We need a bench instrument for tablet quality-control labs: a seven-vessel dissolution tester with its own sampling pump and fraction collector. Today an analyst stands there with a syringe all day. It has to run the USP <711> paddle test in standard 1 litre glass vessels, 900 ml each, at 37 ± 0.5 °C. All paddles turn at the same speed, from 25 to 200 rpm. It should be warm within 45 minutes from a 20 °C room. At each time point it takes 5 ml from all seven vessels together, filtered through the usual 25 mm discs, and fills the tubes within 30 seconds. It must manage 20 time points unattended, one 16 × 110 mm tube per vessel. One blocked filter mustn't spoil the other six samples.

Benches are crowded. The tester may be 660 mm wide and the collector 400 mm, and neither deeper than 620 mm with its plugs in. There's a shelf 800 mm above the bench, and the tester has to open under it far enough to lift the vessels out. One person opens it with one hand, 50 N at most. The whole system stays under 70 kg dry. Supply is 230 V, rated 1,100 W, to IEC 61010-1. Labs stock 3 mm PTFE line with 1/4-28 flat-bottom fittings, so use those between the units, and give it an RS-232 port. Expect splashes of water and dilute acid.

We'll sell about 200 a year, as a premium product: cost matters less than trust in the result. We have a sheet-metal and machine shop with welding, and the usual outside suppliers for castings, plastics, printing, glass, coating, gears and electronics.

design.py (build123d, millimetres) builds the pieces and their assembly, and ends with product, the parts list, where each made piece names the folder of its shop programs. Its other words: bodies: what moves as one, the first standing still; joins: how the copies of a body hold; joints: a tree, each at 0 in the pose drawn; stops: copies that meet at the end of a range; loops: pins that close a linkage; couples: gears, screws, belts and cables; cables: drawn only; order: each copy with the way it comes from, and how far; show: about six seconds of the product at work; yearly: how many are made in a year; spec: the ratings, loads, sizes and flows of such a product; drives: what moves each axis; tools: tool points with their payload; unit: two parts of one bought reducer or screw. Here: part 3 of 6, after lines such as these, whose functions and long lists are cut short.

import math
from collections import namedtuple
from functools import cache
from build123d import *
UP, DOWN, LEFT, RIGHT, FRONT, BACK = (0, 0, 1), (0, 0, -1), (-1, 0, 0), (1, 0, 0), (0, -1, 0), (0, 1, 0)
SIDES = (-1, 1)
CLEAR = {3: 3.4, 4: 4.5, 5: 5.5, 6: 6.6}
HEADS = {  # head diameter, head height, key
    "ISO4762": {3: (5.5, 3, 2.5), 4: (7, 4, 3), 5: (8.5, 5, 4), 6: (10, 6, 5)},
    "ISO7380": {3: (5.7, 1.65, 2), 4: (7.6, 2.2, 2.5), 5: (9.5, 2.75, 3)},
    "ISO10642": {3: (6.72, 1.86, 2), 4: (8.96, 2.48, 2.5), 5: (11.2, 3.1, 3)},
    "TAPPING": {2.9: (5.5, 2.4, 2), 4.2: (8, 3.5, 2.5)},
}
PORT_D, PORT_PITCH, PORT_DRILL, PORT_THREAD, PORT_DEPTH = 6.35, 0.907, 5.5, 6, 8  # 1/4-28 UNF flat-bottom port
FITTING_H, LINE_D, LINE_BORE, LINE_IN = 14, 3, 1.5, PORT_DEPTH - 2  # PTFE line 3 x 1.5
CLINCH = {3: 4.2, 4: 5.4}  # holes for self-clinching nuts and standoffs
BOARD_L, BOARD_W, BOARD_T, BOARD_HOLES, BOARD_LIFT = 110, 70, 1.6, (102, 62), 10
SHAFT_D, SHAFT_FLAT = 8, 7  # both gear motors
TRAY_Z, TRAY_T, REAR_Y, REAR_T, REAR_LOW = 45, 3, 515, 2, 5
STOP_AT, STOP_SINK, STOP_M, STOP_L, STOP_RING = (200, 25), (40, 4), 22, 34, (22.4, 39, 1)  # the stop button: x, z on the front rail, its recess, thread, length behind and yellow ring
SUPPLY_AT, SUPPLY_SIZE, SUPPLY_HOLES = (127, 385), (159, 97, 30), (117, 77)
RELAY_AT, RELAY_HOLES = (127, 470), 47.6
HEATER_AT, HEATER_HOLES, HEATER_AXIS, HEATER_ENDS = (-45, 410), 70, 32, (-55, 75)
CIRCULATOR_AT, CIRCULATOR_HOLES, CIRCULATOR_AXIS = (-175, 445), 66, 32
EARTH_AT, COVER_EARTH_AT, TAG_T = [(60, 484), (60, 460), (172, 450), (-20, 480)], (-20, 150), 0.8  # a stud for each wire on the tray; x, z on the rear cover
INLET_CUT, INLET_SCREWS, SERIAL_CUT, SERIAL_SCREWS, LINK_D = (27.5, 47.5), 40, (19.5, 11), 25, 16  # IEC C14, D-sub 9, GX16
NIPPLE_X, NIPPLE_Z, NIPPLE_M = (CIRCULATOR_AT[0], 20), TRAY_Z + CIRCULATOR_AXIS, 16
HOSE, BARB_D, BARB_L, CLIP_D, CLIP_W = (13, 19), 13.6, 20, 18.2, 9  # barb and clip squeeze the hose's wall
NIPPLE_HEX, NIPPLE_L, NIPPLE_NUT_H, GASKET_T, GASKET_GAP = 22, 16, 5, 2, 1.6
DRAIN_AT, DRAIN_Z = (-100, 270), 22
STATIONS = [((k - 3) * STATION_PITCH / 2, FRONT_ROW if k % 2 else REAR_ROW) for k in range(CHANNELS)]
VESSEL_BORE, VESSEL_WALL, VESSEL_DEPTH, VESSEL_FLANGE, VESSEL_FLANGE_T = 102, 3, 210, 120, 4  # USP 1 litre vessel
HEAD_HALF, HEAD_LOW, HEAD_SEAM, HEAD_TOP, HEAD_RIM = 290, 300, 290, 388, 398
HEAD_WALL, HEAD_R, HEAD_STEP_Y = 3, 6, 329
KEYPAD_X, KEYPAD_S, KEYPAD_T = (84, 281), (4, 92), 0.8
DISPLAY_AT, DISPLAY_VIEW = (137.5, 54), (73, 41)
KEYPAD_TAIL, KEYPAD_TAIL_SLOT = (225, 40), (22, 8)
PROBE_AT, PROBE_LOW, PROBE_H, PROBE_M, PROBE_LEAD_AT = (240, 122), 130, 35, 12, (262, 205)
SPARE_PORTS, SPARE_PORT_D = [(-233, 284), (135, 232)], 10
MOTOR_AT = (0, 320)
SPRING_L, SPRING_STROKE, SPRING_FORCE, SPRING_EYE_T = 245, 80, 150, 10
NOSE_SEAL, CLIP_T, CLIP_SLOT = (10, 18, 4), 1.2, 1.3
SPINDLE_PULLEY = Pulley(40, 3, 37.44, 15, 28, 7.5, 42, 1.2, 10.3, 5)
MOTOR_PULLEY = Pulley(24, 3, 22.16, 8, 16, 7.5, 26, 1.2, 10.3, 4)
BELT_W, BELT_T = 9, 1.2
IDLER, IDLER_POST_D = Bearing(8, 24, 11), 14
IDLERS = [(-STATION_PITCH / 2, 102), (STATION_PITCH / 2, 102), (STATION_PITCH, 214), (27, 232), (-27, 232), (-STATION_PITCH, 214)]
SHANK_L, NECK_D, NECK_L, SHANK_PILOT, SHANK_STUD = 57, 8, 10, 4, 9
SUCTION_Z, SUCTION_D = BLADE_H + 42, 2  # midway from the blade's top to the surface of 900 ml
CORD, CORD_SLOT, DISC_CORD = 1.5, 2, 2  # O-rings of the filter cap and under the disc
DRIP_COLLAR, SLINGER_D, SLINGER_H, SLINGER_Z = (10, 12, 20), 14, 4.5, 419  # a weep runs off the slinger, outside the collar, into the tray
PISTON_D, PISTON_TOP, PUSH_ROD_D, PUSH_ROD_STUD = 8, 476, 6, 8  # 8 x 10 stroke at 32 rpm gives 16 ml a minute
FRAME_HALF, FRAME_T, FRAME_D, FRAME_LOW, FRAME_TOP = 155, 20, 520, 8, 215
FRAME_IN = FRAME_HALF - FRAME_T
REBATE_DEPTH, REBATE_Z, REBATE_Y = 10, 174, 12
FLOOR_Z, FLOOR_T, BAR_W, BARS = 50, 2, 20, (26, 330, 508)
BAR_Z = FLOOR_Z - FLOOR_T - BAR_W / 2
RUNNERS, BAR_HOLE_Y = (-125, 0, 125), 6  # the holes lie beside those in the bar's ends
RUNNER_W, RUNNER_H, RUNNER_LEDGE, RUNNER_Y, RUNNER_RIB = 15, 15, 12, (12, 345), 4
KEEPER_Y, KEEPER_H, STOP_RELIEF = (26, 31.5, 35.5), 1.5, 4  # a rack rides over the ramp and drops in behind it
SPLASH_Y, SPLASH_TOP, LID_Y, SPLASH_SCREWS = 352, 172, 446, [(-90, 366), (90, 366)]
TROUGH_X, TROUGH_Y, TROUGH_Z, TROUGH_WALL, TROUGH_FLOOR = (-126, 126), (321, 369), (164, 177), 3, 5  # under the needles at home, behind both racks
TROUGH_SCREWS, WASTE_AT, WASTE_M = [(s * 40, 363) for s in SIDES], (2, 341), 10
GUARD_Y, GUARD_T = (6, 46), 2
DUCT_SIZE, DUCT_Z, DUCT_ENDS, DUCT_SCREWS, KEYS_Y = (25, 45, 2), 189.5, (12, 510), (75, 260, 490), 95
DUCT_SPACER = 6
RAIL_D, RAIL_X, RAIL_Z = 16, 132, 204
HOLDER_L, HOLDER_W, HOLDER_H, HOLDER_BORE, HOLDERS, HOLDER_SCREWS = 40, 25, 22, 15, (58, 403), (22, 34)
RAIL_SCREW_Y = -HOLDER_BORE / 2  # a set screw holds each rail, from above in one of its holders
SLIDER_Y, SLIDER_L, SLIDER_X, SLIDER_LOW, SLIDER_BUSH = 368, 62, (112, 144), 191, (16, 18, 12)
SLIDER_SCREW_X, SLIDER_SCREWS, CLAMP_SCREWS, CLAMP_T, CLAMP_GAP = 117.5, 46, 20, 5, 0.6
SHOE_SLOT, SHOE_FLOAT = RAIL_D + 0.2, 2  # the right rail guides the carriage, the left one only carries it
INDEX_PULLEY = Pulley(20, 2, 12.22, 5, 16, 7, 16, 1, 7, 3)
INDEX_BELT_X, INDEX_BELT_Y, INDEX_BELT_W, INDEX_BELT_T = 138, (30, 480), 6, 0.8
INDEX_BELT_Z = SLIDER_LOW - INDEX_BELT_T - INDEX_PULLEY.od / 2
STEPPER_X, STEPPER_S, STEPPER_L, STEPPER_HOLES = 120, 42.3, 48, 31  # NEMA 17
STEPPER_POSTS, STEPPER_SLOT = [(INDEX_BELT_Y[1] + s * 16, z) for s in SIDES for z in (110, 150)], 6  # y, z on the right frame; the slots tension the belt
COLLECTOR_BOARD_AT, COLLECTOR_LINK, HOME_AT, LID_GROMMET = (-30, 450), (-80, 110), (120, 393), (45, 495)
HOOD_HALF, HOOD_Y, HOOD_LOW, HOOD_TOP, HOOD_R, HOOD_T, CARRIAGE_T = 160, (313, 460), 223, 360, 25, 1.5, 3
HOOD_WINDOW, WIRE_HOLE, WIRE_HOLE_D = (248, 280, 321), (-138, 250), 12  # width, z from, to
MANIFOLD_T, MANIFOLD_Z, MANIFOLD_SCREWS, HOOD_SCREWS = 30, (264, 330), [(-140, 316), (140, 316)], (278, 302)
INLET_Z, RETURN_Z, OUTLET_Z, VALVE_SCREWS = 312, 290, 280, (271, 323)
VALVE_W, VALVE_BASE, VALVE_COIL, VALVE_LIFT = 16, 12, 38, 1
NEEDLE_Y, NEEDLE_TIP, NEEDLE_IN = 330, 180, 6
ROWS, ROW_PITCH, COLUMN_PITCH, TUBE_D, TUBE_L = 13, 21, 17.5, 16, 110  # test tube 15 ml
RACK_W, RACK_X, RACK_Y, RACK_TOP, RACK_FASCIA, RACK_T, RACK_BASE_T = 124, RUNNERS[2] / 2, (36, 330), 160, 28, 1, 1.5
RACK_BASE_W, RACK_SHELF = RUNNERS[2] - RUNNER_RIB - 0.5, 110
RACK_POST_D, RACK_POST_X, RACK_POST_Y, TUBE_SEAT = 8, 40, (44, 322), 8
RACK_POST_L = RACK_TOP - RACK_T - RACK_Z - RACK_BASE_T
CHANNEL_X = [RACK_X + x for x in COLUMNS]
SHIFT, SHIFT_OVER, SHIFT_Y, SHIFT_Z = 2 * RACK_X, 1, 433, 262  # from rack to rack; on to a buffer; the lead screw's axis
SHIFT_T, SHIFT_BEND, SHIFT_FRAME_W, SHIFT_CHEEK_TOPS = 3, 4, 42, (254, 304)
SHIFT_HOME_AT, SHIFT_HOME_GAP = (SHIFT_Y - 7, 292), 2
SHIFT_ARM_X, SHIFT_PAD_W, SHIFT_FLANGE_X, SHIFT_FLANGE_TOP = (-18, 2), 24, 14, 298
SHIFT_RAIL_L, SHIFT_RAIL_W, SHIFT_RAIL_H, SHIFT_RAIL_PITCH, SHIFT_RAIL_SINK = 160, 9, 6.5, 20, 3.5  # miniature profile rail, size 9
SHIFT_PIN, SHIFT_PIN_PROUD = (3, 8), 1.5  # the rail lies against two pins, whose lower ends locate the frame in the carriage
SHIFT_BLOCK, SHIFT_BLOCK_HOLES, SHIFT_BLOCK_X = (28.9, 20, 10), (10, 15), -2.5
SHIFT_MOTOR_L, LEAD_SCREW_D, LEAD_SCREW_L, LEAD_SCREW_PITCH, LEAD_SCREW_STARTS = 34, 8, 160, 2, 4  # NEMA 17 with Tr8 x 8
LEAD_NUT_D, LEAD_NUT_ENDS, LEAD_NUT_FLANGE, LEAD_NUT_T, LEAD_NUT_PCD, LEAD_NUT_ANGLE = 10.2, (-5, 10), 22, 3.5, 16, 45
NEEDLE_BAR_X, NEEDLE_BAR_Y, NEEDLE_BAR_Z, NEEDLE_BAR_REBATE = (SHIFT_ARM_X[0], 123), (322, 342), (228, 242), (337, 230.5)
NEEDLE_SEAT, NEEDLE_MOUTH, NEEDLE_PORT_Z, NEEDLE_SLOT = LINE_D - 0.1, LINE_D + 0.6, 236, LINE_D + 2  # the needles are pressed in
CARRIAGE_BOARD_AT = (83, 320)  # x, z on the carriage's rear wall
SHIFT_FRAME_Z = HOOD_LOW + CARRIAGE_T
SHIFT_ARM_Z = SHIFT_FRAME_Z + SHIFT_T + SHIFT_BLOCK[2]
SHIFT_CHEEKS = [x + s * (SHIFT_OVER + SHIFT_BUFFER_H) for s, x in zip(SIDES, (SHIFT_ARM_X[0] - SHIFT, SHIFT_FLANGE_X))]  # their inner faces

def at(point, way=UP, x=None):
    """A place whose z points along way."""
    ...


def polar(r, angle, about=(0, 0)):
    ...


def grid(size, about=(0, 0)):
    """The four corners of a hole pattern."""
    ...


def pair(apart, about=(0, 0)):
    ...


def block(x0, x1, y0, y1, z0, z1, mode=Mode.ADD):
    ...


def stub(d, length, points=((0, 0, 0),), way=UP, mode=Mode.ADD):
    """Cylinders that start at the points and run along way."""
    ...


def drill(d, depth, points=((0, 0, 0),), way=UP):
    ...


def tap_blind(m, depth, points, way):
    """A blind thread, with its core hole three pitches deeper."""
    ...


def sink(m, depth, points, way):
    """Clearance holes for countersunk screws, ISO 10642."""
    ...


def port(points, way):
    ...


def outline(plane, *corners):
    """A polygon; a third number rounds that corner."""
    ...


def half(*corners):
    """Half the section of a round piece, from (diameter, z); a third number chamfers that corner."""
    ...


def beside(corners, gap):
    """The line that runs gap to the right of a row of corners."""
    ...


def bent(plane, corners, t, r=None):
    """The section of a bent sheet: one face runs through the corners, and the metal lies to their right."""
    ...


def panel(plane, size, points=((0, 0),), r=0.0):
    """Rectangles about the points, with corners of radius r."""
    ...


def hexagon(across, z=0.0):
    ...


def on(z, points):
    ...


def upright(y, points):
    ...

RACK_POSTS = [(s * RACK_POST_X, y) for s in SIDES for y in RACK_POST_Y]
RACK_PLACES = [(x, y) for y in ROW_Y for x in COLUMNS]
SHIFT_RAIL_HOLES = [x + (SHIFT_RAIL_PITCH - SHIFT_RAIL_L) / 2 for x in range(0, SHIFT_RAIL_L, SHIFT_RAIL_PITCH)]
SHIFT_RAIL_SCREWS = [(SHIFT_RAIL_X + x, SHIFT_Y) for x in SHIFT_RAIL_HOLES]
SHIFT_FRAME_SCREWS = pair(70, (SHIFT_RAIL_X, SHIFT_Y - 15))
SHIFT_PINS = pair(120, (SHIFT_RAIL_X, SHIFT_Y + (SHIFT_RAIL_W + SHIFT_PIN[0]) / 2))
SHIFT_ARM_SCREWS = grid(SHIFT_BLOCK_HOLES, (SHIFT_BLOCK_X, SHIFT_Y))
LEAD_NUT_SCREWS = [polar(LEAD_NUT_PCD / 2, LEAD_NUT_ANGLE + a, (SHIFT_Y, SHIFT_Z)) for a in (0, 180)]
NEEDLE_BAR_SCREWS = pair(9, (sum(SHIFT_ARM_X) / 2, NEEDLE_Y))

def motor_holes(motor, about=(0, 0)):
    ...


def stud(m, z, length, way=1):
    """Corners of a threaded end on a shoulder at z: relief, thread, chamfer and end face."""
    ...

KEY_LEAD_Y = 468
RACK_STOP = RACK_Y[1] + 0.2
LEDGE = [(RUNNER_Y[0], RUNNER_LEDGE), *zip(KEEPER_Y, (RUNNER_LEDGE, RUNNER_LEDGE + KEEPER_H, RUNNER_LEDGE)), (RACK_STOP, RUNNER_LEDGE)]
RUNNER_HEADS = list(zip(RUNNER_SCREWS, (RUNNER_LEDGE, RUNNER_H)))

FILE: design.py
def make_runner():  # its rib guides the racks, which stand on the ledges between keeper and stop
    side = (RUNNER_W - RUNNER_RIB) / 2
    with BuildPart() as runner:
        block(-RUNNER_W / 2, RUNNER_W / 2, *RUNNER_Y, 0, RUNNER_H)
        extrude(panel(Plane.YZ, (2 * KEEPER_Y[0], RUNNER_H), [(0, RUNNER_LEDGE + RUNNER_H / 2)], STOP_RELIEF / 2), RUNNER_W, both=True, mode=Mode.SUBTRACT)
        for s in SIDES:
            extrude(outline(Plane.YZ.offset(s * RUNNER_RIB / 2), *LEDGE, (RACK_STOP, RUNNER_H), (RUNNER_Y[0], RUNNER_H)), side, (s, 0, 0), mode=Mode.SUBTRACT)
            drill(STOP_RELIEF, side, [(s * RUNNER_RIB / 2, RACK_STOP - STOP_RELIEF / 2, RUNNER_LEDGE)], (s, 0, 0))
        sink(4, RUNNER_H, [(0, *p) for p in RUNNER_HEADS], DOWN)
    return runner.part


def make_splash_wall():
    with BuildPart() as wall:
        section = [(SPLASH_Y + 24, FLOOR_Z), (SPLASH_Y, FLOOR_Z), (SPLASH_Y, SPLASH_TOP), (LID_Y + 4, SPLASH_TOP)]
        extrude(bent(Plane.YZ, section, FLOOR_T), FRAME_IN - 0.5, both=True)
        drill(CLINCH[4], FLOOR_T, on(FLOOR_Z, SPLASH_SCREWS))
        drill(CLINCH[4], FLOOR_T, on(SPLASH_TOP, TROUGH_SCREWS), DOWN)
        drill(8.2, FLOOR_T, on(SPLASH_TOP, [HOME_AT]), DOWN)  # the home sensor
    return wall.part


def trough_basin():
    (x0, x1), front = TROUGH_X, TROUGH_Y[0]
    return panel(Plane.XY.offset(TROUGH_Z[1]), (x1 - x0 - 2 * TROUGH_WALL, SPLASH_Y - front - 2 * TROUGH_WALL), [((x0 + x1) / 2, (front + SPLASH_Y) / 2)], 6)


def make_waste_trough():  # takes what the needles purge and drip
    low, top = TROUGH_Z
    with BuildPart() as trough:
        block(*TROUGH_X, *TROUGH_Y, low, top)
        block(*TROUGH_X, SPLASH_Y, TROUGH_Y[1], low, SPLASH_TOP, Mode.SUBTRACT)
        extrude(trough_basin(), top - low - TROUGH_FLOOR, DOWN, mode=Mode.SUBTRACT)
        drill(WASTE_M, TROUGH_FLOOR, on(low, [WASTE_AT]))  # M10 x 1
        drill(CLEAR[4], top - SPLASH_TOP, on(top, TROUGH_SCREWS), DOWN)
    return trough.part


LID_SCREWS = [(x, FRAME_D, BAR_Z - BAR_HOLE_Y) for x in RUNNERS]


def make_collector_lid():
    wide = FRAME_IN + REBATE_DEPTH - 0.5
    with BuildPart() as lid:
        section = [(LID_Y, SPLASH_TOP), (LID_Y, FRAME_TOP), (FRAME_D, FRAME_TOP), (FRAME_D, FRAME_LOW + 2)]
        extrude(bent(Plane.YZ, section, FLOOR_T), wide, both=True)
        for s in SIDES:
            block(s * (FRAME_IN - 0.5), s * wide, FRAME_D - 10, FRAME_D, 0, REBATE_Z + 1, Mode.SUBTRACT)
            block(s * (FRAME_IN - 3), s * wide, LID_Y, LID_Y + 10, 0, SLIDER_LOW + 3, Mode.SUBTRACT)  # the belt passes
        drill(CLEAR[4], FLOOR_T, LID_SCREWS, FRONT)
        drill(LINK_D + 0.2, FLOOR_T, upright(FRAME_D, [COLLECTOR_LINK]), FRONT)
        drill(10, FLOOR_T, on(FRAME_TOP, [LID_GROMMET]), DOWN)
    return lid.part


def make_rack_guard():
    with BuildPart() as guard:
        extrude(panel(Plane.YZ, (GUARD_Y[1] - GUARD_Y[0], REBATE_Z - FLOOR_Z - 2), [(sum(GUARD_Y) / 2, (REBATE_Z + FLOOR_Z) / 2)], 2), GUARD_T / 2, both=True)
    return guard.part


def make_key_duct():
    wide, high, wall = DUCT_SIZE
    with BuildPart() as duct:
        extrude(panel(Plane.XZ.offset(-DUCT_ENDS[0]), (wide, high), r=3), DUCT_ENDS[1] - DUCT_ENDS[0], BACK)
        extrude(panel(Plane.XZ, (wide - 2 * wall, high - 2 * wall), r=3 - wall), FRAME_D, BACK, mode=Mode.SUBTRACT)
        drill(CLEAR[4], wide, [(-wide / 2, y, 0) for y in DUCT_SCREWS], RIGHT)
        drill(DUCT_SPACER + 0.2, wall, [(-wide / 2, y, 0) for y in DUCT_SCREWS], RIGHT)
        drill(8, wall, [(0, KEYS_Y + 35, high / 2)], DOWN)  # the keys' lead
        drill(8, wall, [(wide / 2, KEY_LEAD_Y, 0)], LEFT)
    return duct.part


def make_rail():
    with BuildPart() as rail:
        stub(RAIL_D, HOLDERS[1] - HOLDERS[0] + 2 * HOLDER_BORE - 0.5)
    return rail.part


def make_rail_holder():  # the rail enters at y = 0
    outer = FRAME_IN + REBATE_DEPTH - RAIL_X
    with BuildPart() as holder:
        block(outer - HOLDER_W, outer, -HOLDER_L, 0, -HOLDER_H / 2, HOLDER_H / 2)
        drill(RAIL_D + 0.1, HOLDER_BORE, way=FRONT)
        tap_blind(5, 12, [(outer, -d, 0) for d in HOLDER_SCREWS], LEFT)
        drill(4, HOLDER_H / 2, [(0, RAIL_SCREW_Y, 0)])  # M4
    return holder.part


def make_slider():
    x0, x1 = (x - RAIL_X for x in SLIDER_X)
    low, top, x = SLIDER_LOW - RAIL_Z, HOOD_LOW - RAIL_Z, SLIDER_SCREW_X - RAIL_X
    with BuildPart() as slider:
        block(x0, x1, -SLIDER_L / 2, SLIDER_L / 2, low, top)
        drill(SLIDER_BUSH[1], SLIDER_L, [(0, -SLIDER_L / 2, 0)], BACK)
        tap_blind(5, 11, [(x, s * SLIDER_SCREWS / 2, top) for s in SIDES], DOWN)
        tap_blind(4, 10, [(x, s * CLAMP_SCREWS / 2, low) for s in SIDES], UP)
    return slider.part


def make_slide_shoe():
    x0, x1 = (RAIL_X - x for x in SLIDER_X[::-1])
    top = HOOD_LOW - RAIL_Z
    with BuildPart() as shoe:
        block(x0, x1, -SLIDER_L / 2, SLIDER_L / 2, SLIDER_LOW - RAIL_Z, top)
        block(x0, RAIL_D / 2 + SHOE_FLOAT, -SLIDER_L, SLIDER_L, -SHOE_SLOT / 2, SHOE_SLOT / 2, Mode.SUBTRACT)
        tap_blind(5, 11, [(RAIL_X - SLIDER_SCREW_X, s * SLIDER_SCREWS / 2, top) for s in SIDES], DOWN)
    return shoe.part


def make_belt_clamp():
    with BuildPart() as clamp:
        block(SLIDER_X[0], INDEX_BELT_X + 4, -16, 16, -CLAMP_T, 0)
        block(INDEX_BELT_X - 4, INDEX_BELT_X + 4, -16, 16, -CLAMP_GAP, 0, Mode.SUBTRACT)  # squeezes the belt by a quarter
        drill(CLEAR[4], 2 * CLAMP_T, [(SLIDER_SCREW_X, s * CLAMP_SCREWS / 2, 0) for s in SIDES], DOWN)
    return clamp.part


def make_stepper_bracket():
    t, y, face = CARRIAGE_T, INDEX_BELT_Y[1], Plane.YZ.offset(STEPPER_X)
    low, top = STEPPER_POSTS[0][1] - 9, INDEX_BELT_Z + 23
    with BuildPart() as bracket:
        extrude(panel(face, (52, top - low), [(y, (top + low) / 2)], 3), t)
        drill(22.3, t, [(STEPPER_X, y, INDEX_BELT_Z)], RIGHT)
        drill(CLEAR[3], t, [(STEPPER_X, *p) for p in grid((STEPPER_HOLES, STEPPER_HOLES), (y, INDEX_BELT_Z))], RIGHT)
        extrude(panel(face, (CLEAR[4] + STEPPER_SLOT, CLEAR[4]), STEPPER_POSTS, CLEAR[4] / 2), t, mode=Mode.SUBTRACT)
    return bracket.part


HOOD_IN = HOOD_HALF - HOOD_T
MANIFOLD_Y = HOOD_Y[0] + CARRIAGE_T


def make_carriage():
    top, front = HOOD_TOP - HOOD_T, Plane.XZ.offset(-HOOD_Y[0])
    wide, low, high = HOOD_WINDOW
    with BuildPart() as carriage:
        extrude(bent(Plane.YZ, [(HOOD_Y[1], top), (HOOD_Y[1], HOOD_LOW), (HOOD_Y[0], HOOD_LOW), (HOOD_Y[0], top)], CARRIAGE_T), HOOD_IN, both=True)
        fillet(carriage.edges().filter_by(Axis.Y).group_by(Axis.Z)[-1], HOOD_R - HOOD_T)
        extrude(panel(front, (wide, high - low), [(0, (low + high) / 2)], 2), CARRIAGE_T, BACK, mode=Mode.SUBTRACT)
        drill(CLEAR[5], CARRIAGE_T, upright(HOOD_Y[0], MANIFOLD_SCREWS), BACK)
        drill(WIRE_HOLE_D, CARRIAGE_T, upright(HOOD_Y[0], [WIRE_HOLE]), BACK)
        drill(CLEAR[5], CARRIAGE_T, on(HOOD_LOW, grid((2 * SLIDER_SCREW_X, SLIDER_SCREWS), (0, SLIDER_Y))))
        extrude(panel(Plane.XY.offset(HOOD_LOW), (2 * (CHANNEL_X[-1] + NEEDLE_SLOT), NEEDLE_SLOT), [(0, NEEDLE_Y)], NEEDLE_SLOT / 2), CARRIAGE_T, mode=Mode.SUBTRACT)  # the needles run in it
        drill(CLINCH[4], CARRIAGE_T, on(HOOD_LOW, SHIFT_FRAME_SCREWS))
        drill(SHIFT_PIN[0] + 0.4, CARRIAGE_T, on(HOOD_LOW, SHIFT_PINS))
        drill(3.8, CARRIAGE_T, on(HOOD_LOW, SHIFT_RAIL_SCREWS))  # room for the tips of the rail's screws
        drill(CLEAR[3], CARRIAGE_T, upright(HOOD_Y[1], grid(BOARD_HOLES, CARRIAGE_BOARD_AT)), FRONT)
    return carriage.part


def make_valve_hood():
    with BuildPart() as hood:
        section = [(-HOOD_HALF, HOOD_LOW), (-HOOD_HALF, HOOD_TOP), (HOOD_HALF, HOOD_TOP), (HOOD_HALF, HOOD_LOW)]
        extrude(bent(Plane.XZ.offset(-HOOD_Y[0]), section, HOOD_T, HOOD_R - HOOD_T), HOOD_Y[1] - HOOD_Y[0], BACK)
        drill(CLEAR[4], 2 * HOOD_HALF, [(-HOOD_HALF, MANIFOLD_Y + MANIFOLD_T / 2, z) for z in HOOD_SCREWS], RIGHT)
    return hood.part


def make_manifold():  # its front on y = 0
    needle, low = NEEDLE_Y - MANIFOLD_Y, MANIFOLD_Z[0]
    ports = [(x, 0, z) for z in (INLET_Z, RETURN_Z) for x in CHANNEL_X]
    with BuildPart() as manifold:
        block(-HOOD_IN, HOOD_IN, 0, MANIFOLD_T, *MANIFOLD_Z)
        port(ports, BACK)
        drill(2, MANIFOLD_T, ports, BACK)
        drill(2, MANIFOLD_T - needle + 1.5, [(x, MANIFOLD_T, OUTLET_Z) for x in CHANNEL_X], FRONT)
        port([(x, needle, low) for x in CHANNEL_X], UP)
        drill(2, OUTLET_Z - low + 1.5, [(x, needle, low) for x in CHANNEL_X])
        tap_blind(3, 9, [(x, MANIFOLD_T, z) for z in VALVE_SCREWS for x in CHANNEL_X], FRONT)
        tap_blind(5, 14, upright(0, MANIFOLD_SCREWS), BACK)
        for s in SIDES:
            tap_blind(4, 12, [(s * HOOD_IN, MANIFOLD_T / 2, z) for z in HOOD_SCREWS], (-s, 0, 0))
    return manifold.part


def make_shift_frame():  # carries the cross slide's rail, motor, sensor and buffers
    left, right = (x + s * SHIFT_T for s, x in zip(SIDES, SHIFT_CHEEKS))
    with BuildPart() as frame:
        section = [(right, SHIFT_CHEEK_TOPS[1]), (right, SHIFT_FRAME_Z), (left, SHIFT_FRAME_Z), (left, SHIFT_CHEEK_TOPS[0])]
        extrude(bent(Plane.XZ.offset(-SHIFT_Y), section, SHIFT_T, SHIFT_BEND), SHIFT_FRAME_W / 2, both=True)
        drill(22.3, SHIFT_T, [(right, SHIFT_Y, SHIFT_Z)], LEFT)  # NEMA 17
        drill(CLEAR[3], SHIFT_T, [(right, *p) for p in grid((STEPPER_HOLES, STEPPER_HOLES), (SHIFT_Y, SHIFT_Z))], LEFT)
        drill(8.2, SHIFT_T, [(right, *SHIFT_HOME_AT)], LEFT)  # the home sensor
        drill(CLEAR[4], SHIFT_T, on(SHIFT_FRAME_Z, SHIFT_FRAME_SCREWS))
        drill(3, SHIFT_T, on(SHIFT_FRAME_Z, SHIFT_RAIL_SCREWS))  # M3
        drill(SHIFT_PIN[0], SHIFT_T, on(SHIFT_FRAME_Z, SHIFT_PINS))  # reamed for m6 pins
    return frame.part

def make_shift_arm():  # its flange takes the lead nut, and is the home sensor's target
    with BuildPart() as arm:
        section = [(SHIFT_FLANGE_X, SHIFT_FLANGE_TOP), (SHIFT_FLANGE_X, SHIFT_ARM_Z), (SHIFT_ARM_X[0], SHIFT_ARM_Z)]
        extrude(bent(Plane.XZ.offset(-SHIFT_Y), section, SHIFT_T, SHIFT_BEND), SHIFT_PAD_W / 2, both=True)
        block(*SHIFT_ARM_X, NEEDLE_BAR_Y[0], SHIFT_Y, SHIFT_ARM_Z, SHIFT_ARM_Z + SHIFT_T)
        drill(CLEAR[3], SHIFT_T, on(SHIFT_ARM_Z, SHIFT_ARM_SCREWS + NEEDLE_BAR_SCREWS))
        drill(LEAD_NUT_D + 0.8, SHIFT_T, [(SHIFT_FLANGE_X, SHIFT_Y, SHIFT_Z)], LEFT)  # the nut finds the screw's axis before it is tightened
        drill(3, SHIFT_T, [(SHIFT_FLANGE_X, *p) for p in LEAD_NUT_SCREWS], LEFT)  # M3
    return arm.part


NEEDLE_SEATS = [(x, NEEDLE_Y, NEEDLE_BAR_Z[0]) for x in CHANNEL_X]
NEEDLE_PORTS = [(x, NEEDLE_BAR_Y[1], NEEDLE_PORT_Z) for x in CHANNEL_X]
NEEDLE_WAYS = (NEEDLE_BAR_Y[1] - NEEDLE_Y + 1, NEEDLE_PORT_Z - NEEDLE_BAR_Z[0] + 1)  # depths from a port and from a seat


def make_needle_bar():
    low, top = NEEDLE_BAR_Z
    with BuildPart() as bar:
        block(*NEEDLE_BAR_X, *NEEDLE_BAR_Y, low, top)
        block(*SHIFT_ARM_X, *NEEDLE_BAR_Y, SHIFT_ARM_Z, top, Mode.SUBTRACT)  # its shoulder squares the bar on the arm
        block(*NEEDLE_BAR_X, NEEDLE_BAR_REBATE[0], NEEDLE_BAR_Y[1], low, NEEDLE_BAR_REBATE[1], Mode.SUBTRACT)  # passes over the carriage's screws
        drill(3, top - low, on(low, NEEDLE_BAR_SCREWS))  # M3
        port(NEEDLE_PORTS, FRONT)
        drill(LINE_BORE, NEEDLE_WAYS[0], NEEDLE_PORTS, FRONT)
        drill(LINE_BORE, NEEDLE_WAYS[1], NEEDLE_SEATS)
        with Locations(*[at(p, DOWN) for p in NEEDLE_SEATS]):
            CounterSinkHole(NEEDLE_SEAT / 2, NEEDLE_MOUTH / 2, NEEDLE_IN, 90)
    return bar.part


NEEDLE_L = NEEDLE_BAR_Z[0] + NEEDLE_IN - NEEDLE_TIP


def make_needle():
    with BuildPart() as needle:
        stub(LINE_D, NEEDLE_L)
        drill(2, NEEDLE_L)
    return needle.part


def make_rack_top():
    with BuildPart() as top:
        section = [(RACK_Y[0], -RACK_FASCIA), (RACK_Y[0], 0), (RACK_Y[1], 0), (RACK_Y[1], -RACK_FASCIA)]
        extrude(bent(Plane.YZ, section, RACK_T), RACK_W / 2, both=True)
        drill(TUBE_D + 0.3, RACK_T, on(0, RACK_PLACES), DOWN)
        drill(CLEAR[4], RACK_T, on(0, RACK_POSTS), DOWN)
    return top.part


def make_rack_shelf():
    with BuildPart() as shelf:
        extrude(panel(Plane.XY, (RACK_W, RACK_Y[1] - RACK_Y[0]), [(0, sum(RACK_Y) / 2)], 3), RACK_T)
        drill(TUBE_D + 0.3, RACK_T, on(0, RACK_PLACES))
        drill(RACK_POST_D + 0.1, RACK_T, on(0, RACK_POSTS))
    return shelf.part


def make_rack_base():
    with BuildPart() as base:
        extrude(panel(Plane.XY, (RACK_BASE_W, RACK_Y[1] - RACK_Y[0]), [(0, sum(RACK_Y) / 2)], 3), RACK_BASE_T)
        drill(TUBE_SEAT, RACK_BASE_T, on(0, RACK_PLACES))
        drill(CLEAR[4], RACK_BASE_T, on(0, RACK_POSTS))
    return base.part


def make_rack_post():
    with BuildPart() as post:
        stub(RACK_POST_D, RACK_POST_L)
        tap_blind(4, 8, [(0, 0, 0)], UP)
        tap_blind(4, 8, [(0, 0, RACK_POST_L)], DOWN)
    return post.part


# ================================================================ bought: fasteners, bearings and seals
@cache
def make_screw(kind, m, length):
    tip = [(0, -length), (m, -length, 0.12 * m)]
    with BuildPart() as screw:
        if kind == "ISO4026":
            top, key, deep = 0, m / 2, 0.4 * m
            revolve(half(*tip, (m, 0), (0, 0)), Axis.Z)
        elif kind == "ISO10642":
            d, h, key = HEADS[kind][m]
            top, deep = 0, 0.6 * h
            revolve(half(*tip, (m, -h), (d, 0), (0, 0)), Axis.Z)
        else:
            d, top, key = HEADS[kind][m]
            deep = 0.6 * top
            point = [(0, -length), (m, 0.8 * m - length)] if kind == "TAPPING" else tip
            revolve(half(*point, (m, 0), (d, 0), (d, top), (0, top)), Axis.Z)
            if kind == "ISO7380":
                with BuildSketch(Plane.XZ):
                    with BuildLine():
                        dome = RadiusArc((d / 2, 0.15 * top), (0.3 * d, top), -0.55 * d)
                        Polyline(dome @ 1, (d / 2, top), dome @ 0)
                    make_face()
                revolve(axis=Axis.Z, mode=Mode.SUBTRACT)
            else:
                fillet(screw.edges().group_by(Axis.Z)[-1], 0.1 * m)
        extrude(hexagon(key, top), deep, DOWN, mode=Mode.SUBTRACT)
    return screw.part


@cache
def make_shoulder_screw(d, length, m, thread_l, head, head_h):  # ISO 7379; the shoulder seats on z = 0
    with BuildPart() as screw:
        revolve(half(*stud(m, 0, thread_l, -1)[::-1], (d - 0.02, 0), (d - 0.02, length), (head, length), (head, length + head_h, 0.6), (0, length + head_h)), Axis.Z)
        extrude(hexagon(d / 2, length + head_h), 0.6 * head_h, DOWN, mode=Mode.SUBTRACT)
    return screw.part


def make_thumb_screw():  # DIN 464 M5 x 16
    with BuildPart() as screw:
        revolve(half((0, -16), (5, -16, 0.6), (5, 0), (10, 0), (10, 7.5), (20, 7.5, 0.4), (20, 11.5, 0.4), (0, 11.5)), Axis.Z)
    return screw.part


@cache
def make_sleeve(bore, d, length):
    """A spacer, plain bush, hose or ring."""
    with BuildPart() as sleeve:
        stub(d, length)
        drill(bore, length)
    return sleeve.part


@cache
def make_nut(m, across, high):
    with BuildPart() as nut:
        extrude(hexagon(across), high)
        drill(m, high)
    return nut.part


def make_lock_nut():  # ISO 7040 M5
    with BuildPart() as nut:
        add(make_nut(5, 8, 4.7))
        revolve(half((5, 4.7), (7.5, 4.7), (7.5, 6.2, 0.5), (5, 6.2)), Axis.Z)
    return nut.part


def make_clinch_nut():  # M4; its body stands on z = 0
    with BuildPart() as nut:
        revolve(half((4, -0.9), (CLINCH[4], -0.9), (CLINCH[4], 0), (7.9, 0), (7.9, 2), (4, 2)), Axis.Z)
    return nut.part


@cache
def make_standoff(m, length, across):  # its stud points down
    with BuildPart() as standoff:
        extrude(hexagon(across), length)
        stub(m, 6, way=DOWN)
        drill(m, 6, [(0, 0, length)], DOWN)
    return standoff.part


@cache
def make_dowel(d, length):
    with BuildPart() as dowel:
        revolve(half((0, 0), (d, 0, 0.1 * d), (d, length, 0.1 * d), (0, length)), Axis.Z)
    return dowel.part


@cache
def make_spring_pin(d, length):  # ISO 8752, as it lies in its hole; centred on z = 0
    with BuildPart() as pin:
        revolve(half((0.6 * d, -length / 2), (d, -length / 2, 0.1 * d), (d, length / 2, 0.1 * d), (0.6 * d, length / 2)), Axis.Z)
        block(-0.15, 0.15, -d, 0, -length, length, Mode.SUBTRACT)
    return pin.part


@cache
def make_circlip(inside, outside, gap, t=CLIP_T):
    with BuildPart() as clip:
        stub(outside, t)
        drill(inside, t)
        block(-gap / 2, gap / 2, -outside, 0, 0, t, Mode.SUBTRACT)
    return clip.part


@cache
def make_wave_washer(inside, outside, t, high):
    def rim(d):
        return Edge.make_spline([(*polar(d / 2, a), (high - t) / 2 * (1 + math.cos(math.radians(3 * a)))) for a in range(0, 360, 15)], periodic=True)

    with BuildPart() as washer:
        extrude(Face.make_surface_from_curves(rim(inside), rim(outside)), t, UP)
    return washer.part


def raceway(bearing):
    return bearing.bore + 0.32 * (bearing.d - bearing.bore)


@cache
def make_inner_ring(bearing):  # with its balls as one ring
    with BuildPart() as ring:
        add(make_sleeve(bearing.bore, raceway(bearing), bearing.w))
        with Locations((0, 0, bearing.w / 2)):
            Torus(raceway(bearing) / 2, 0.08 * (bearing.d - bearing.bore))
    return ring.part


@cache
def make_outer_ring(bearing):
    with BuildPart() as ring:
        add(make_sleeve(raceway(bearing) + 0.4, bearing.d, bearing.w))
        with Locations((0, 0, bearing.w / 2)):
            Torus(raceway(bearing) / 2, 0.08 * (bearing.d - bearing.bore) + 0.05, mode=Mode.SUBTRACT)
    return ring.part


@cache
def make_flanged_bush(bore, d, length, flange):  # the flange, 1 thick, seats on z = 0
    with BuildPart() as bush:
        revolve(half((bore + 0.06, 1 - length), (d, 1 - length, 0.5), (d, 0), (flange, 0), (flange, 1), (bore + 0.06, 1)), Axis.Z)
    return bush.part


@cache
def make_lip_seal(bore, d, high):  # its lip is at the top
    with BuildPart() as seal:
        revolve(half((bore + 0.6, 0), (d, 0, 0.3), (d, high), (d - 1.6, high), (d - 1.6, 1.2), (bore + 2, 1.2), (bore + 1.4, high - 0.5), (bore, high - 0.5), (bore, high - 1.2)), Axis.Z)
    return seal.part


@cache
def make_slinger():  # a V-ring, its lip downward; it is stretched onto the piston
    bore = PISTON_D - 0.3
    with BuildPart() as ring:
        revolve(half((bore, 1.5), (SLINGER_D - 1, 0), (SLINGER_D, 0), (PISTON_D + 2, 1.8), (SLINGER_D, 1.8), (SLINGER_D - 1, SLINGER_H), (bore, SLINGER_H)), Axis.Z)
    return ring.part


@cache
def make_o_ring(bore, cord=CORD):
    with BuildPart() as ring:
        Torus((bore + cord) / 2, cord / 2)
    return ring.part


@cache
def make_rubber_foot(d, high, m=0, stud_l=0):  # hangs below z = 0
    with BuildPart() as foot:
        revolve(half((0, -high), (0.84 * d, -high), (d, 0), (0, 0)), Axis.Z)
        if m:
            stub(m, stud_l)
    return foot.part


@cache
def make_grommet(bore, hole, wall):  # the wall lies below z = 0
    with BuildPart() as grommet:
        revolve(half((bore, -wall - 2), (hole + 3, -wall - 2, 0.8), (hole + 3, -wall), (hole, -wall), (hole, 0), (hole + 3, 0), (hole + 3, 2, 0.8), (bore, 2)), Axis.Z)
    return grommet.part


def make_blind_grommet():
    with BuildPart() as grommet:
        add(make_grommet(SPARE_PORT_D - 3, SPARE_PORT_D, HEAD_WALL))
        stub(SPARE_PORT_D - 3, 0.8, [(0, 0, 2)], DOWN)
    return grommet.part


def make_p_clip(size):  # its legs lie on z = 0 and point along x; drawn closed
    r = size.d / 2 + size.t
    with BuildPart() as clip:
        stub(2 * r, size.w, [(0, -size.w / 2, r)], BACK)
        block(0, size.reach + 6, -size.w / 2, size.w / 2, 0, 2 * size.t)
        drill(size.d, size.w, [(0, -size.w / 2, r)], BACK)
        drill(5.3, 2 * size.t, [(size.reach, 0, 0)])
    return clip.part


def make_duct_plug():
    wide, high, wall = DUCT_SIZE
    with BuildPart() as plug:
        extrude(panel(Plane.XY, (wide, high), r=3), 3)
        extrude(panel(Plane.XY, (wide - 2 * wall + 0.1, high - 2 * wall + 0.1), r=3 - wall), 12, DOWN)  # a press fit; its ribs are left off
        extrude(panel(Plane.XY, (wide - 4 * wall, high - 4 * wall), r=1), 12, DOWN, mode=Mode.SUBTRACT)
    return plug.part


# ================================================================ bought: drives
def spring_eye():
    """An eye about z, with its neck toward +x."""
    stub(16, SPRING_EYE_T, [(0, 0, -SPRING_EYE_T / 2)])
    stub(SPRING_EYE_T - 1, 15, [(5, 0, 0)], RIGHT)
    drill(8.1, SPRING_EYE_T, [(0, 0, -SPRING_EYE_T / 2)])


def make_gas_spring_tube():
    with BuildPart() as tube:
        spring_eye()
        stub(18, SPRING_STROKE + 42, [(20, 0, 0)], RIGHT)
        drill(8.1, SPRING_STROKE + 38, [(24, 0, 0)], RIGHT)
    return tube.part


def make_gas_spring_rod():
    with BuildPart() as rod:
        spring_eye()
        stub(8, SPRING_STROKE + 32, [(20, 0, 0)], RIGHT)
    return rod.part


@cache
def make_gear_motor(motor):  # its face on z = 0, the shaft toward +z
    back = motor.gear + motor.can
    with BuildPart() as case:
        revolve(half((SHAFT_D + 0.1, 2.5), (motor.boss, 2.5, 0.3), (motor.boss, 0), (motor.d, 0, 0.5), (motor.d, -motor.gear), (motor.can_d, -motor.gear), (motor.can_d, -back, 1),
                     (36, -back), (36, -back - motor.encoder, 1), (0, -back - motor.encoder), (0, -15), (SHAFT_D + 0.1, -15)), Axis.Z)
        drill(4, 8, on(0, motor_holes(motor)), DOWN)  # M4
    return case.part


@cache
def make_motor_shaft(d, flat, length):  # the flat faces +x
    with BuildPart() as shaft:
        revolve(half((0, -14), (d, -14), (d, length, 0.5), (0, length)), Axis.Z)
        block(flat - d / 2, d, -d, d, length - 15, length, Mode.SUBTRACT)
    return shaft.part


def make_stepper(length=STEPPER_L, shaft=5):
    with BuildPart() as motor:
        block(-STEPPER_S / 2, STEPPER_S / 2, -STEPPER_S / 2, STEPPER_S / 2, -length, 0)
        chamfer(motor.edges().filter_by(Axis.Z), 4.5)
        stub(22, 2)
        drill(shaft + 0.1, 17, [(0, 0, 2)], DOWN)
        drill(3, 4.5, on(0, grid((STEPPER_HOLES, STEPPER_HOLES))), DOWN)  # M3
    return motor.part


def make_lead_screw():  # the shift motor's shaft; the motor's face on z = 0
    with BuildPart() as screw:
        revolve(half((0, -14), (LEAD_SCREW_D, -14), (LEAD_SCREW_D, LEAD_SCREW_L, 0.8), (0, LEAD_SCREW_L)), Axis.Z)
    return screw.part


def make_lead_nut():  # its flange seats on z = 0
    with BuildPart() as nut:
        stub(LEAD_NUT_D, LEAD_NUT_ENDS[1] - LEAD_NUT_ENDS[0], [(0, 0, LEAD_NUT_ENDS[0])])
        stub(LEAD_NUT_FLANGE, LEAD_NUT_T, way=DOWN)
        Hole(LEAD_SCREW_D / 2 + 0.05)
        with PolarLocations(LEAD_NUT_PCD / 2, 4):
            Hole(3.5 / 2)
    return nut.part


def shift_rail_section(play=0.0):
    """The rail with its two ball tracks, larger by the play."""
    with BuildSketch(Plane.YZ) as section:
        Rectangle(SHIFT_RAIL_W + 2 * play, SHIFT_RAIL_H + play, align=(Align.CENTER, Align.MIN))
        with Locations(*pair(SHIFT_RAIL_W + 0.8, (0, 4.2))):
            Circle(1.2 - play, mode=Mode.SUBTRACT)
    return section.sketch


def make_shift_rail():
    with BuildPart() as rail:
        extrude(shift_rail_section(), SHIFT_RAIL_L / 2, both=True)
        with Locations(*[(x, 0, SHIFT_RAIL_H) for x in SHIFT_RAIL_HOLES]):
            CounterBoreHole(3.5 / 2, 6 / 2, SHIFT_RAIL_SINK)
    return rail.part


def make_shift_block():  # the rail's underside on z = 0
    long, wide, high = SHIFT_BLOCK
    with BuildPart() as slider:
        block(-long / 2, long / 2, -wide / 2, wide / 2, 2, high)
        extrude(shift_rail_section(0.05), long, both=True, mode=Mode.SUBTRACT)
        drill(3, 3.5, on(high, grid(SHIFT_BLOCK_HOLES)), DOWN)  # M3
    return slider.part


@cache
def make_pulley(pulley):  # the hub's end on z = 0; its set screws lie along x and y
    low, high = pulley.hub_l + pulley.flange_t, pulley.hub_l + pulley.flange_t + pulley.face
    with BuildPart() as wheel:
        with BuildSketch(Plane.XY.offset(low)):
            Circle(pulley.od / 2)
            with PolarLocations(pulley.od / 2 - 0.1 * pulley.pitch, pulley.teeth):
                Circle(0.3 * pulley.pitch, mode=Mode.SUBTRACT)
        extrude(amount=pulley.face)
        stub(pulley.flange, pulley.flange_t, [(0, 0, pulley.hub_l), (0, 0, high)])
        if pulley.hub_l:
            stub(pulley.hub, pulley.hub_l)
            for way in (RIGHT, BACK):
                drill(pulley.screw, pulley.hub, [(0, 0, pulley.hub_l / 2)], way)
        drill(pulley.bore, high + pulley.flange_t)
    return wheel.part


def belt_face(wheels, out):
    """What a belt's line encloses, out from its toothed side; a wheel that presses on the back has a negative radius."""
    runs = []
    for (a, ra), (b, rb) in zip(wheels, wheels[1:] + wheels[:1]):
        normal = math.degrees(math.atan2(b[1] - a[1], b[0] - a[0]) - math.acos((ra - rb) / math.dist(a, b)))
        runs.append((polar(ra + out, normal, a), polar(rb + out, normal, b), polar(1, normal + 90)))
    with BuildSketch() as face:
        with BuildLine():
            for (start, end, way), (onward, _, _) in zip(runs, runs[1:] + runs[:1]):
                Line(start, end)
                TangentArc(end, onward, tangent=way)
        make_face()
    return face.sketch


def belt(wheels, t, wide):  # teeth left off
    with BuildPart() as band:
        extrude(belt_face(wheels, t), wide / 2, both=True)
        extrude(belt_face(wheels, 0), wide / 2, both=True, mode=Mode.SUBTRACT)
    return band.part


def make_stirrer_belt():
    s = [(p, SPINDLE_PULLEY.od / 2) for p in STATIONS]
    i = [(p, -IDLER.d / 2 - BELT_T) for p in IDLERS]
    return belt([s[1], i[0], s[3], i[1], s[5], s[6], i[2], s[4], i[3], (MOTOR_AT, MOTOR_PULLEY.od / 2), i[4], s[2], i[5], s[0]], BELT_T, BELT_W)


def make_index_belt():
    return belt([((y, 0), INDEX_PULLEY.od / 2) for y in INDEX_BELT_Y], INDEX_BELT_T, INDEX_BELT_W)


# ================================================================ bought: glass and fluid parts
def round_bottom(d, length):
    """Half the section of a glass that ends in a half sphere; its mouth on z = 0."""
    with BuildSketch(Plane.XZ) as section:
        Rectangle(d / 2, length - d / 2, align=(Align.MIN, Align.MAX))
        with Locations((0, d / 2 - length)):
            Circle(d / 2)
        Rectangle(d / 2, length, align=(Align.MIN, Align.MAX), mode=Mode.INTERSECT)
    return section.sketch


def make_vessel():
    with BuildPart() as vessel:
        revolve(round_bottom(VESSEL_BORE + 2 * VESSEL_WALL, VESSEL_DEPTH + VESSEL_WALL), Axis.Z)
        stub(VESSEL_FLANGE, VESSEL_FLANGE_T, way=DOWN)
        revolve(round_bottom(VESSEL_BORE, VESSEL_DEPTH), Axis.Z, mode=Mode.SUBTRACT)
    return vessel.part


def make_test_tube():
    with BuildPart() as tube:
        revolve(round_bottom(TUBE_D, TUBE_L), Axis.Z)
        revolve(round_bottom(TUBE_D - 2, TUBE_L - 1), Axis.Z, mode=Mode.SUBTRACT)
    return tube.part


def make_sieve():
    with BuildPart() as sieve:
        revolve(half((NECK_D + 0.1, 0), (NECK_D + 3, 0, 0.3), (NECK_D + 3, NECK_L, 0.3), (NECK_D + 0.1, NECK_L), (NECK_D + 0.1, NECK_L - 1), (NECK_D + 1.5, NECK_L - 1),
                     (NECK_D + 1.5, 1), (NECK_D + 0.1, 1)), Axis.Z)
        for way in (RIGHT, BACK):  # the mesh
            drill(SUCTION_D, 2 * NECK_D, [Vector(0, 0, NECK_L / 2) - Vector(way) * NECK_D], way)
    return sieve.part


def make_disc(d, t):  # porous, drawn solid
    with BuildPart() as disc:
        stub(d, t)
    return disc.part


def make_fitting(high=FITTING_H, line=LINE_D, bore=LINE_BORE):  # 1/4-28 UNF, with its ferrule closed; the port's mouth on z = 0
    with BuildPart() as fitting:
        revolve(half((bore, -PORT_DEPTH), (PORT_DRILL - 0.2, -PORT_DEPTH), (PORT_DRILL - 0.2, 1 - PORT_THREAD), (PORT_D, 1 - PORT_THREAD), (PORT_D, high - 6), (9.5, high - 6, 0.5),
                     (9.5, high, 0.5), (line + 0.1, high), (line + 0.1, -2), (line - 0.09, -2), (line - 0.09, -LINE_IN), (bore, -LINE_IN)), Axis.Z)
    return fitting.part


def make_through_fitting():  # a return line runs on through its ferrule, which grips it
    with BuildPart() as fitting:
        add(make_fitting())
        drill(LINE_D, PORT_DEPTH, way=DOWN)
    return fitting.part


def barb(point, way, length=BARB_L):  # its ridges left off
    stub(BARB_D, length, [point], way)


def bulkhead_end():
    """The hexagon stands on z = 0, and the thread goes down through the wall."""
    extrude(hexagon(NIPPLE_HEX), 7)
    stub(NIPPLE_M, NIPPLE_L, way=DOWN)  # M16 x 1.5


def make_hose_nipple():
    with BuildPart() as nipple:
        bulkhead_end()
        barb((0, 0, 0), UP, 33)
        drill(10, NIPPLE_L + 33, [(0, 0, -NIPPLE_L)])
    return nipple.part


def make_bath_sensor(length):  # its tip stands in the water
    with BuildPart() as sensor:
        bulkhead_end()
        stub(10, 15)
        revolve(half((0, -NIPPLE_L - length), (6, -NIPPLE_L - length, 2), (6, 0), (0, 0)), Axis.Z)
    return sensor.part


ELBOW_H = TRAY_Z - GASKET_GAP - DRAIN_Z


def make_drain_elbow():  # its barb points along x
    with BuildPart() as elbow:
        bulkhead_end()
        stub(NIPPLE_M + 2, ELBOW_H + 9)
        barb((0, 0, ELBOW_H), RIGHT, 33)
        drill(10, NIPPLE_L + ELBOW_H + 6, [(0, 0, -NIPPLE_L)])
        drill(9, 33, [(0, 0, ELBOW_H)], RIGHT)
    return elbow.part


def make_drain_coupling():  # shut until a hose's insert is pushed in; the panel's outside on z = 0
    with BuildPart() as coupling:
        revolve(half((10, -35), (BARB_D, -35), (BARB_D, -12), (NIPPLE_M, -12), (NIPPLE_M, 0), (NIPPLE_HEX, 0), (NIPPLE_HEX, 18, 1), (12, 18, 0.5), (12, 3), (0, 3), (0, 0), (10, 0)), Axis.Z)  # M16 x 1.5
    return coupling.part


WASTE_TAIL_L = 20


def make_waste_tail():  # its hexagon stands on z = 0
    with BuildPart() as tail:
        extrude(hexagon(13), 5)
        stub(WASTE_M, TROUGH_FLOOR, way=DOWN)  # M10 x 1
        stub(8.5, WASTE_TAIL_L)
        drill(6, TROUGH_FLOOR + WASTE_TAIL_L, [(0, 0, -TROUGH_FLOOR)])
    return tail.part


def make_hose_clip():  # its worm lies along y
    with BuildPart() as clip:
        stub(CLIP_D + 1.4, CLIP_W)
        block(CLIP_D / 2, CLIP_D / 2 + 6, -7, 7, 0, CLIP_W)
        drill(CLIP_D, CLIP_W)
    return clip.part


VOLUTE_Y, VOLUTE_D, VOLUTE_T, HEATER_D = HEATER_AT[1] - CIRCULATOR_AT[1], 56, 24, 44
HEATER_OUTLET = NIPPLE_X[1] - HEATER_AT[0]


def make_circulator():
    z, front = CIRCULATOR_AXIS, VOLUTE_Y - VOLUTE_T / 2
    with BuildPart() as pump:
        stub(VOLUTE_D, VOLUTE_T, [(0, front, z)], BACK)
        stub(48, 85, [(0, front, z)], BACK)
        extrude(panel(Plane.XY, (CIRCULATOR_HOLES + 12, 30), r=4), TRAY_T)
        block(-12, 12, -15, 15, 0, z)
        barb((0, front, z), FRONT)
        barb((0, VOLUTE_Y, z), RIGHT, VOLUTE_D / 2 + 16)
        drill(10, BARB_L + VOLUTE_T / 2 + 5, [(0, front - BARB_L, z)], BACK)
        drill(10, VOLUTE_D, [(0, VOLUTE_Y, z)], RIGHT)
        drill(CLEAR[4], TRAY_T, on(0, pair(CIRCULATOR_HOLES)))
    return pump.part


def make_heater():
    z, (x0, x1) = HEATER_AXIS, HEATER_ENDS
    with BuildPart() as heater:
        stub(HEATER_D, x1 - x0, [(x0, 0, z)], RIGHT)
        block(-HEATER_HOLES / 2 - 7, HEATER_HOLES / 2 + 7, -z - 7, 8, 0, TRAY_T)
        block(-HEATER_HOLES / 2, HEATER_HOLES / 2, -8, 8, 0, z)
        block(-20, 20, -12, 12, z, z + HEATER_D / 2 + 14)  # terminals and cut-out
        stub(6, 4, [(12, 0, z + HEATER_D / 2 + 14)])
        barb((x0, 0, z), LEFT)
        barb((HEATER_OUTLET, 0, z), FRONT, HEATER_D / 2 + BARB_L)
        drill(10, HEATER_OUTLET + 5 - x0 + BARB_L, [(x0 - BARB_L, 0, z)], RIGHT)
        drill(10, HEATER_D, [(HEATER_OUTLET, 0, z)], FRONT)
        drill(CLEAR[4], TRAY_T, on(0, pair(HEATER_HOLES, (0, -z))))
    return heater.part


VALVE_Z = sum(VALVE_SCREWS) / 2


def make_valve():  # its base on the manifold's back, y = 0
    end = VALVE_BASE + VALVE_COIL
    with BuildPart() as valve:
        block(-VALVE_W / 2, VALVE_W / 2, 0, VALVE_BASE, VALVE_SCREWS[0] - 4, VALVE_SCREWS[1] + 4)
        stub(VALVE_W - 1, end, [(0, 0, VALVE_Z)], BACK)
        drill(CLEAR[3], VALVE_BASE, upright(0, [(0, z) for z in VALVE_SCREWS]), BACK)
        drill(2, 5, upright(0, [(0, z) for z in (INLET_Z, RETURN_Z, OUTLET_Z)]), BACK)
        drill(2, INLET_Z - OUTLET_Z, [(0, 4, OUTLET_Z)])
        drill(8.1, 20 + VALVE_LIFT, [(0, end - 24, VALVE_Z)], BACK)
        drill(3.1, 10, [(0, end, VALVE_Z)], FRONT)
    return valve.part


def make_valve_armature():
    with BuildPart() as armature:
        stub(8, 20, [(0, VALVE_BASE + VALVE_COIL - 24, VALVE_Z)], BACK)
        stub(3, 26, [(0, VALVE_BASE + VALVE_COIL - 24, VALVE_Z)], BACK)
    return armature.part


# ================================================================ bought: electrics
TERMINAL_X, TERMINAL_PITCH, TERMINAL_Z = SUPPLY_SIZE[0] / 2 - 9, 9.5, 18


def make_power_supply():
    long, wide, high = SUPPLY_SIZE
    with BuildPart() as supply:
        block(-long / 2, long / 2, -wide / 2, wide / 2, 0, high)
        block(long / 2 - 17, long / 2, -wide / 2, wide / 2, TERMINAL_Z - 2, high, Mode.SUBTRACT)
        stub(6.5, TERMINAL_Z, [(TERMINAL_X, k * TERMINAL_PITCH, 0) for k in range(-3, 4)])
        extrude(panel(Plane.XY.offset(high), (4, wide - 20), [(9 * k - 8.5, 0) for k in range(-6, 7)], 2), 1, DOWN, mode=Mode.SUBTRACT)
        drill(3, 4.5, on(0, grid(SUPPLY_HOLES)))  # M3
    return supply.part


RELAY_SIZE, RELAY_TERMINALS, RELAY_TERMINAL_Z = (60, 45, 23), (48, 25.4), 18


def make_relay():
    with BuildPart() as relay:
        extrude(panel(Plane.XY, RELAY_SIZE[:2], r=2), RELAY_SIZE[2])
        extrude(panel(Plane.XY.offset(TRAY_T), (22, 10), pair(RELAY_SIZE[0])), RELAY_SIZE[2], mode=Mode.SUBTRACT)
        extrude(panel(Plane.XY.offset(RELAY_TERMINAL_Z - 3), (13, 11), grid(RELAY_TERMINALS)), RELAY_SIZE[2], mode=Mode.SUBTRACT)
        stub(7, RELAY_TERMINAL_Z, on(0, grid(RELAY_TERMINALS)))
        drill(CLEAR[4], TRAY_T, on(0, pair(RELAY_HOLES)))
    return relay.part


def make_earth_tag(m=4):
    with BuildPart() as tag:
        stub(2 * m, TAG_T)
        block(0, 12, -2, 2, 0, TAG_T)
        block(8, 16, -2, 2, 0, 4)
        drill(m + 0.3, TAG_T)
    return tag.part


SOCKET_Y, SWITCH_Y = -13.5, 14  # in the mains inlet
C13 = [(-12, -8), (12, -8), (12, 3.1), (7.1, 8), (-7.1, 8), (-12, 3.1)]


def make_mains_inlet():  # IEC 60320 C14; the panel's outside on z = 0
    with BuildPart() as inlet:
        extrude(panel(Plane.XY, (31, 51.5), r=2), 3)
        extrude(panel(Plane.XY, (INLET_SCREWS + 10, 10), r=5), 3)
        extrude(panel(Plane.XY, (INLET_CUT[0] - 0.4, INLET_CUT[1] - 0.4), r=2.3), 24, DOWN)
        extrude(panel(Plane.XY, (0.8, 4.8), [(-7, SWITCH_Y), (7, SWITCH_Y), (0, SOCKET_Y)]), 32, DOWN)
        extrude(panel(Plane.XY, (18, 12), [(0, SWITCH_Y)], 1), 6)
        extrude(outline(Plane.XY.offset(3), *[(x, y + SOCKET_Y) for x, y in beside(C13, 0.2)]), 16.5, DOWN, mode=Mode.SUBTRACT)
        drill(CLEAR[3], 3, on(0, pair(INLET_SCREWS)))
    return inlet.part


def make_serial_socket():  # D-sub 9; the panel's outside on z = 0
    with BuildPart() as socket:
        extrude(panel(Plane.XY, (31, 12.5), r=1), 1)
        extrude(outline(Plane.XY, (-8.2, 4, 2), (-7, -4, 2), (7, -4, 2), (8.2, 4, 2)), 7, UP)
        extrude(panel(Plane.XY, (SERIAL_CUT[0] - 0.4, SERIAL_CUT[1] - 0.4), r=2), 9, DOWN)
        drill(3.1, 1, on(0, pair(SERIAL_SCREWS)))
    return socket.part


def make_link_socket():  # GX16; the panel's inside on z = 0
    with BuildPart() as socket:
        revolve(half((0, -12), (10, -12), (10, -7.5), (LINK_D, -7.5), (LINK_D, -2.5), (19, -2.5), (19, 0), (LINK_D, 0), (LINK_D, 11.5, 0.4), (13.2, 11.5), (13.2, 1), (0, 1)), Axis.Z)
    return socket.part


LINK_PLUG_L = 40


def make_link_plug():
    with BuildPart() as plug:
        revolve(half((0, 1), (12.9, 1), (12.9, 11.5), (LINK_D, 11.5), (LINK_D, 4.5), (19, 4.5), (19, 16, 0.5), (17, 16), (17, 30), (11, 34), (11, LINK_PLUG_L), (0, LINK_PLUG_L)), Axis.Z)
    return plug.part


SENSOR_L = 40


def make_proximity_sensor():  # M8 x 1; its face on z = 0
    with BuildPart() as sensor:
        revolve(half((0, 0), (8, 0, 0.4), (8, SENSOR_L - 4), (6.5, SENSOR_L - 4), (6.5, SENSOR_L), (0, SENSOR_L)), Axis.Z)
    return sensor.part


def make_pilot_lamp():
    with BuildPart() as lamp:
        revolve(half((0, -20), (12, -20), (12, 0), (15, 0), (15, 2, 0.8), (9, 2), (9, 4, 1), (0, 4)), Axis.Z)  # M12 x 0.75
    return lamp.part


def make_stop_button():  # its bezel seats on z = 0
    with BuildPart() as button:
        revolve(half((0, -STOP_L), (STOP_M, -STOP_L, 0.5), (STOP_M, 0), (28, 0), (28, 4), (20, 4), (20, 10), (30, 10), (30, 22, 2), (0, 22)), Axis.Z)  # M22 x 1
    return button.part


PROBE_LEAD_Z = PROBE_H - 9


def make_probe_holder():  # the lead leaves toward +x
    with BuildPart() as holder:
        revolve(half((4, -8), (PROBE_M, -8, 0.6), (PROBE_M, 0), (22, 0), (22, PROBE_H, 1), (0, PROBE_H), (0, 10), (4, 10)), Axis.Z)  # M12 x 1
        stub(12, 36, [(0, 0, PROBE_LEAD_Z)], RIGHT)
    return holder.part


def make_probe():
    with BuildPart() as probe:
        revolve(half((0, PROBE_LOW - HEAD_TOP), (4, PROBE_LOW - HEAD_TOP, 1), (4, 10), (0, 10)), Axis.Z)
    return probe.part


def make_keypad():
    with BuildPart() as film:
        extrude(panel(Plane.XY, (KEYPAD_X[1] - KEYPAD_X[0], KEYPAD_S[1] - KEYPAD_S[0]), [(sum(KEYPAD_X) / 2, sum(KEYPAD_S) / 2)], 4), KEYPAD_T)
        extrude(panel(Plane.XY, DISPLAY_VIEW, [DISPLAY_AT], 3), KEYPAD_T, mode=Mode.SUBTRACT)
        extrude(panel(Plane.XY, (17, 4), [KEYPAD_TAIL]), 10, DOWN)
    return film.part
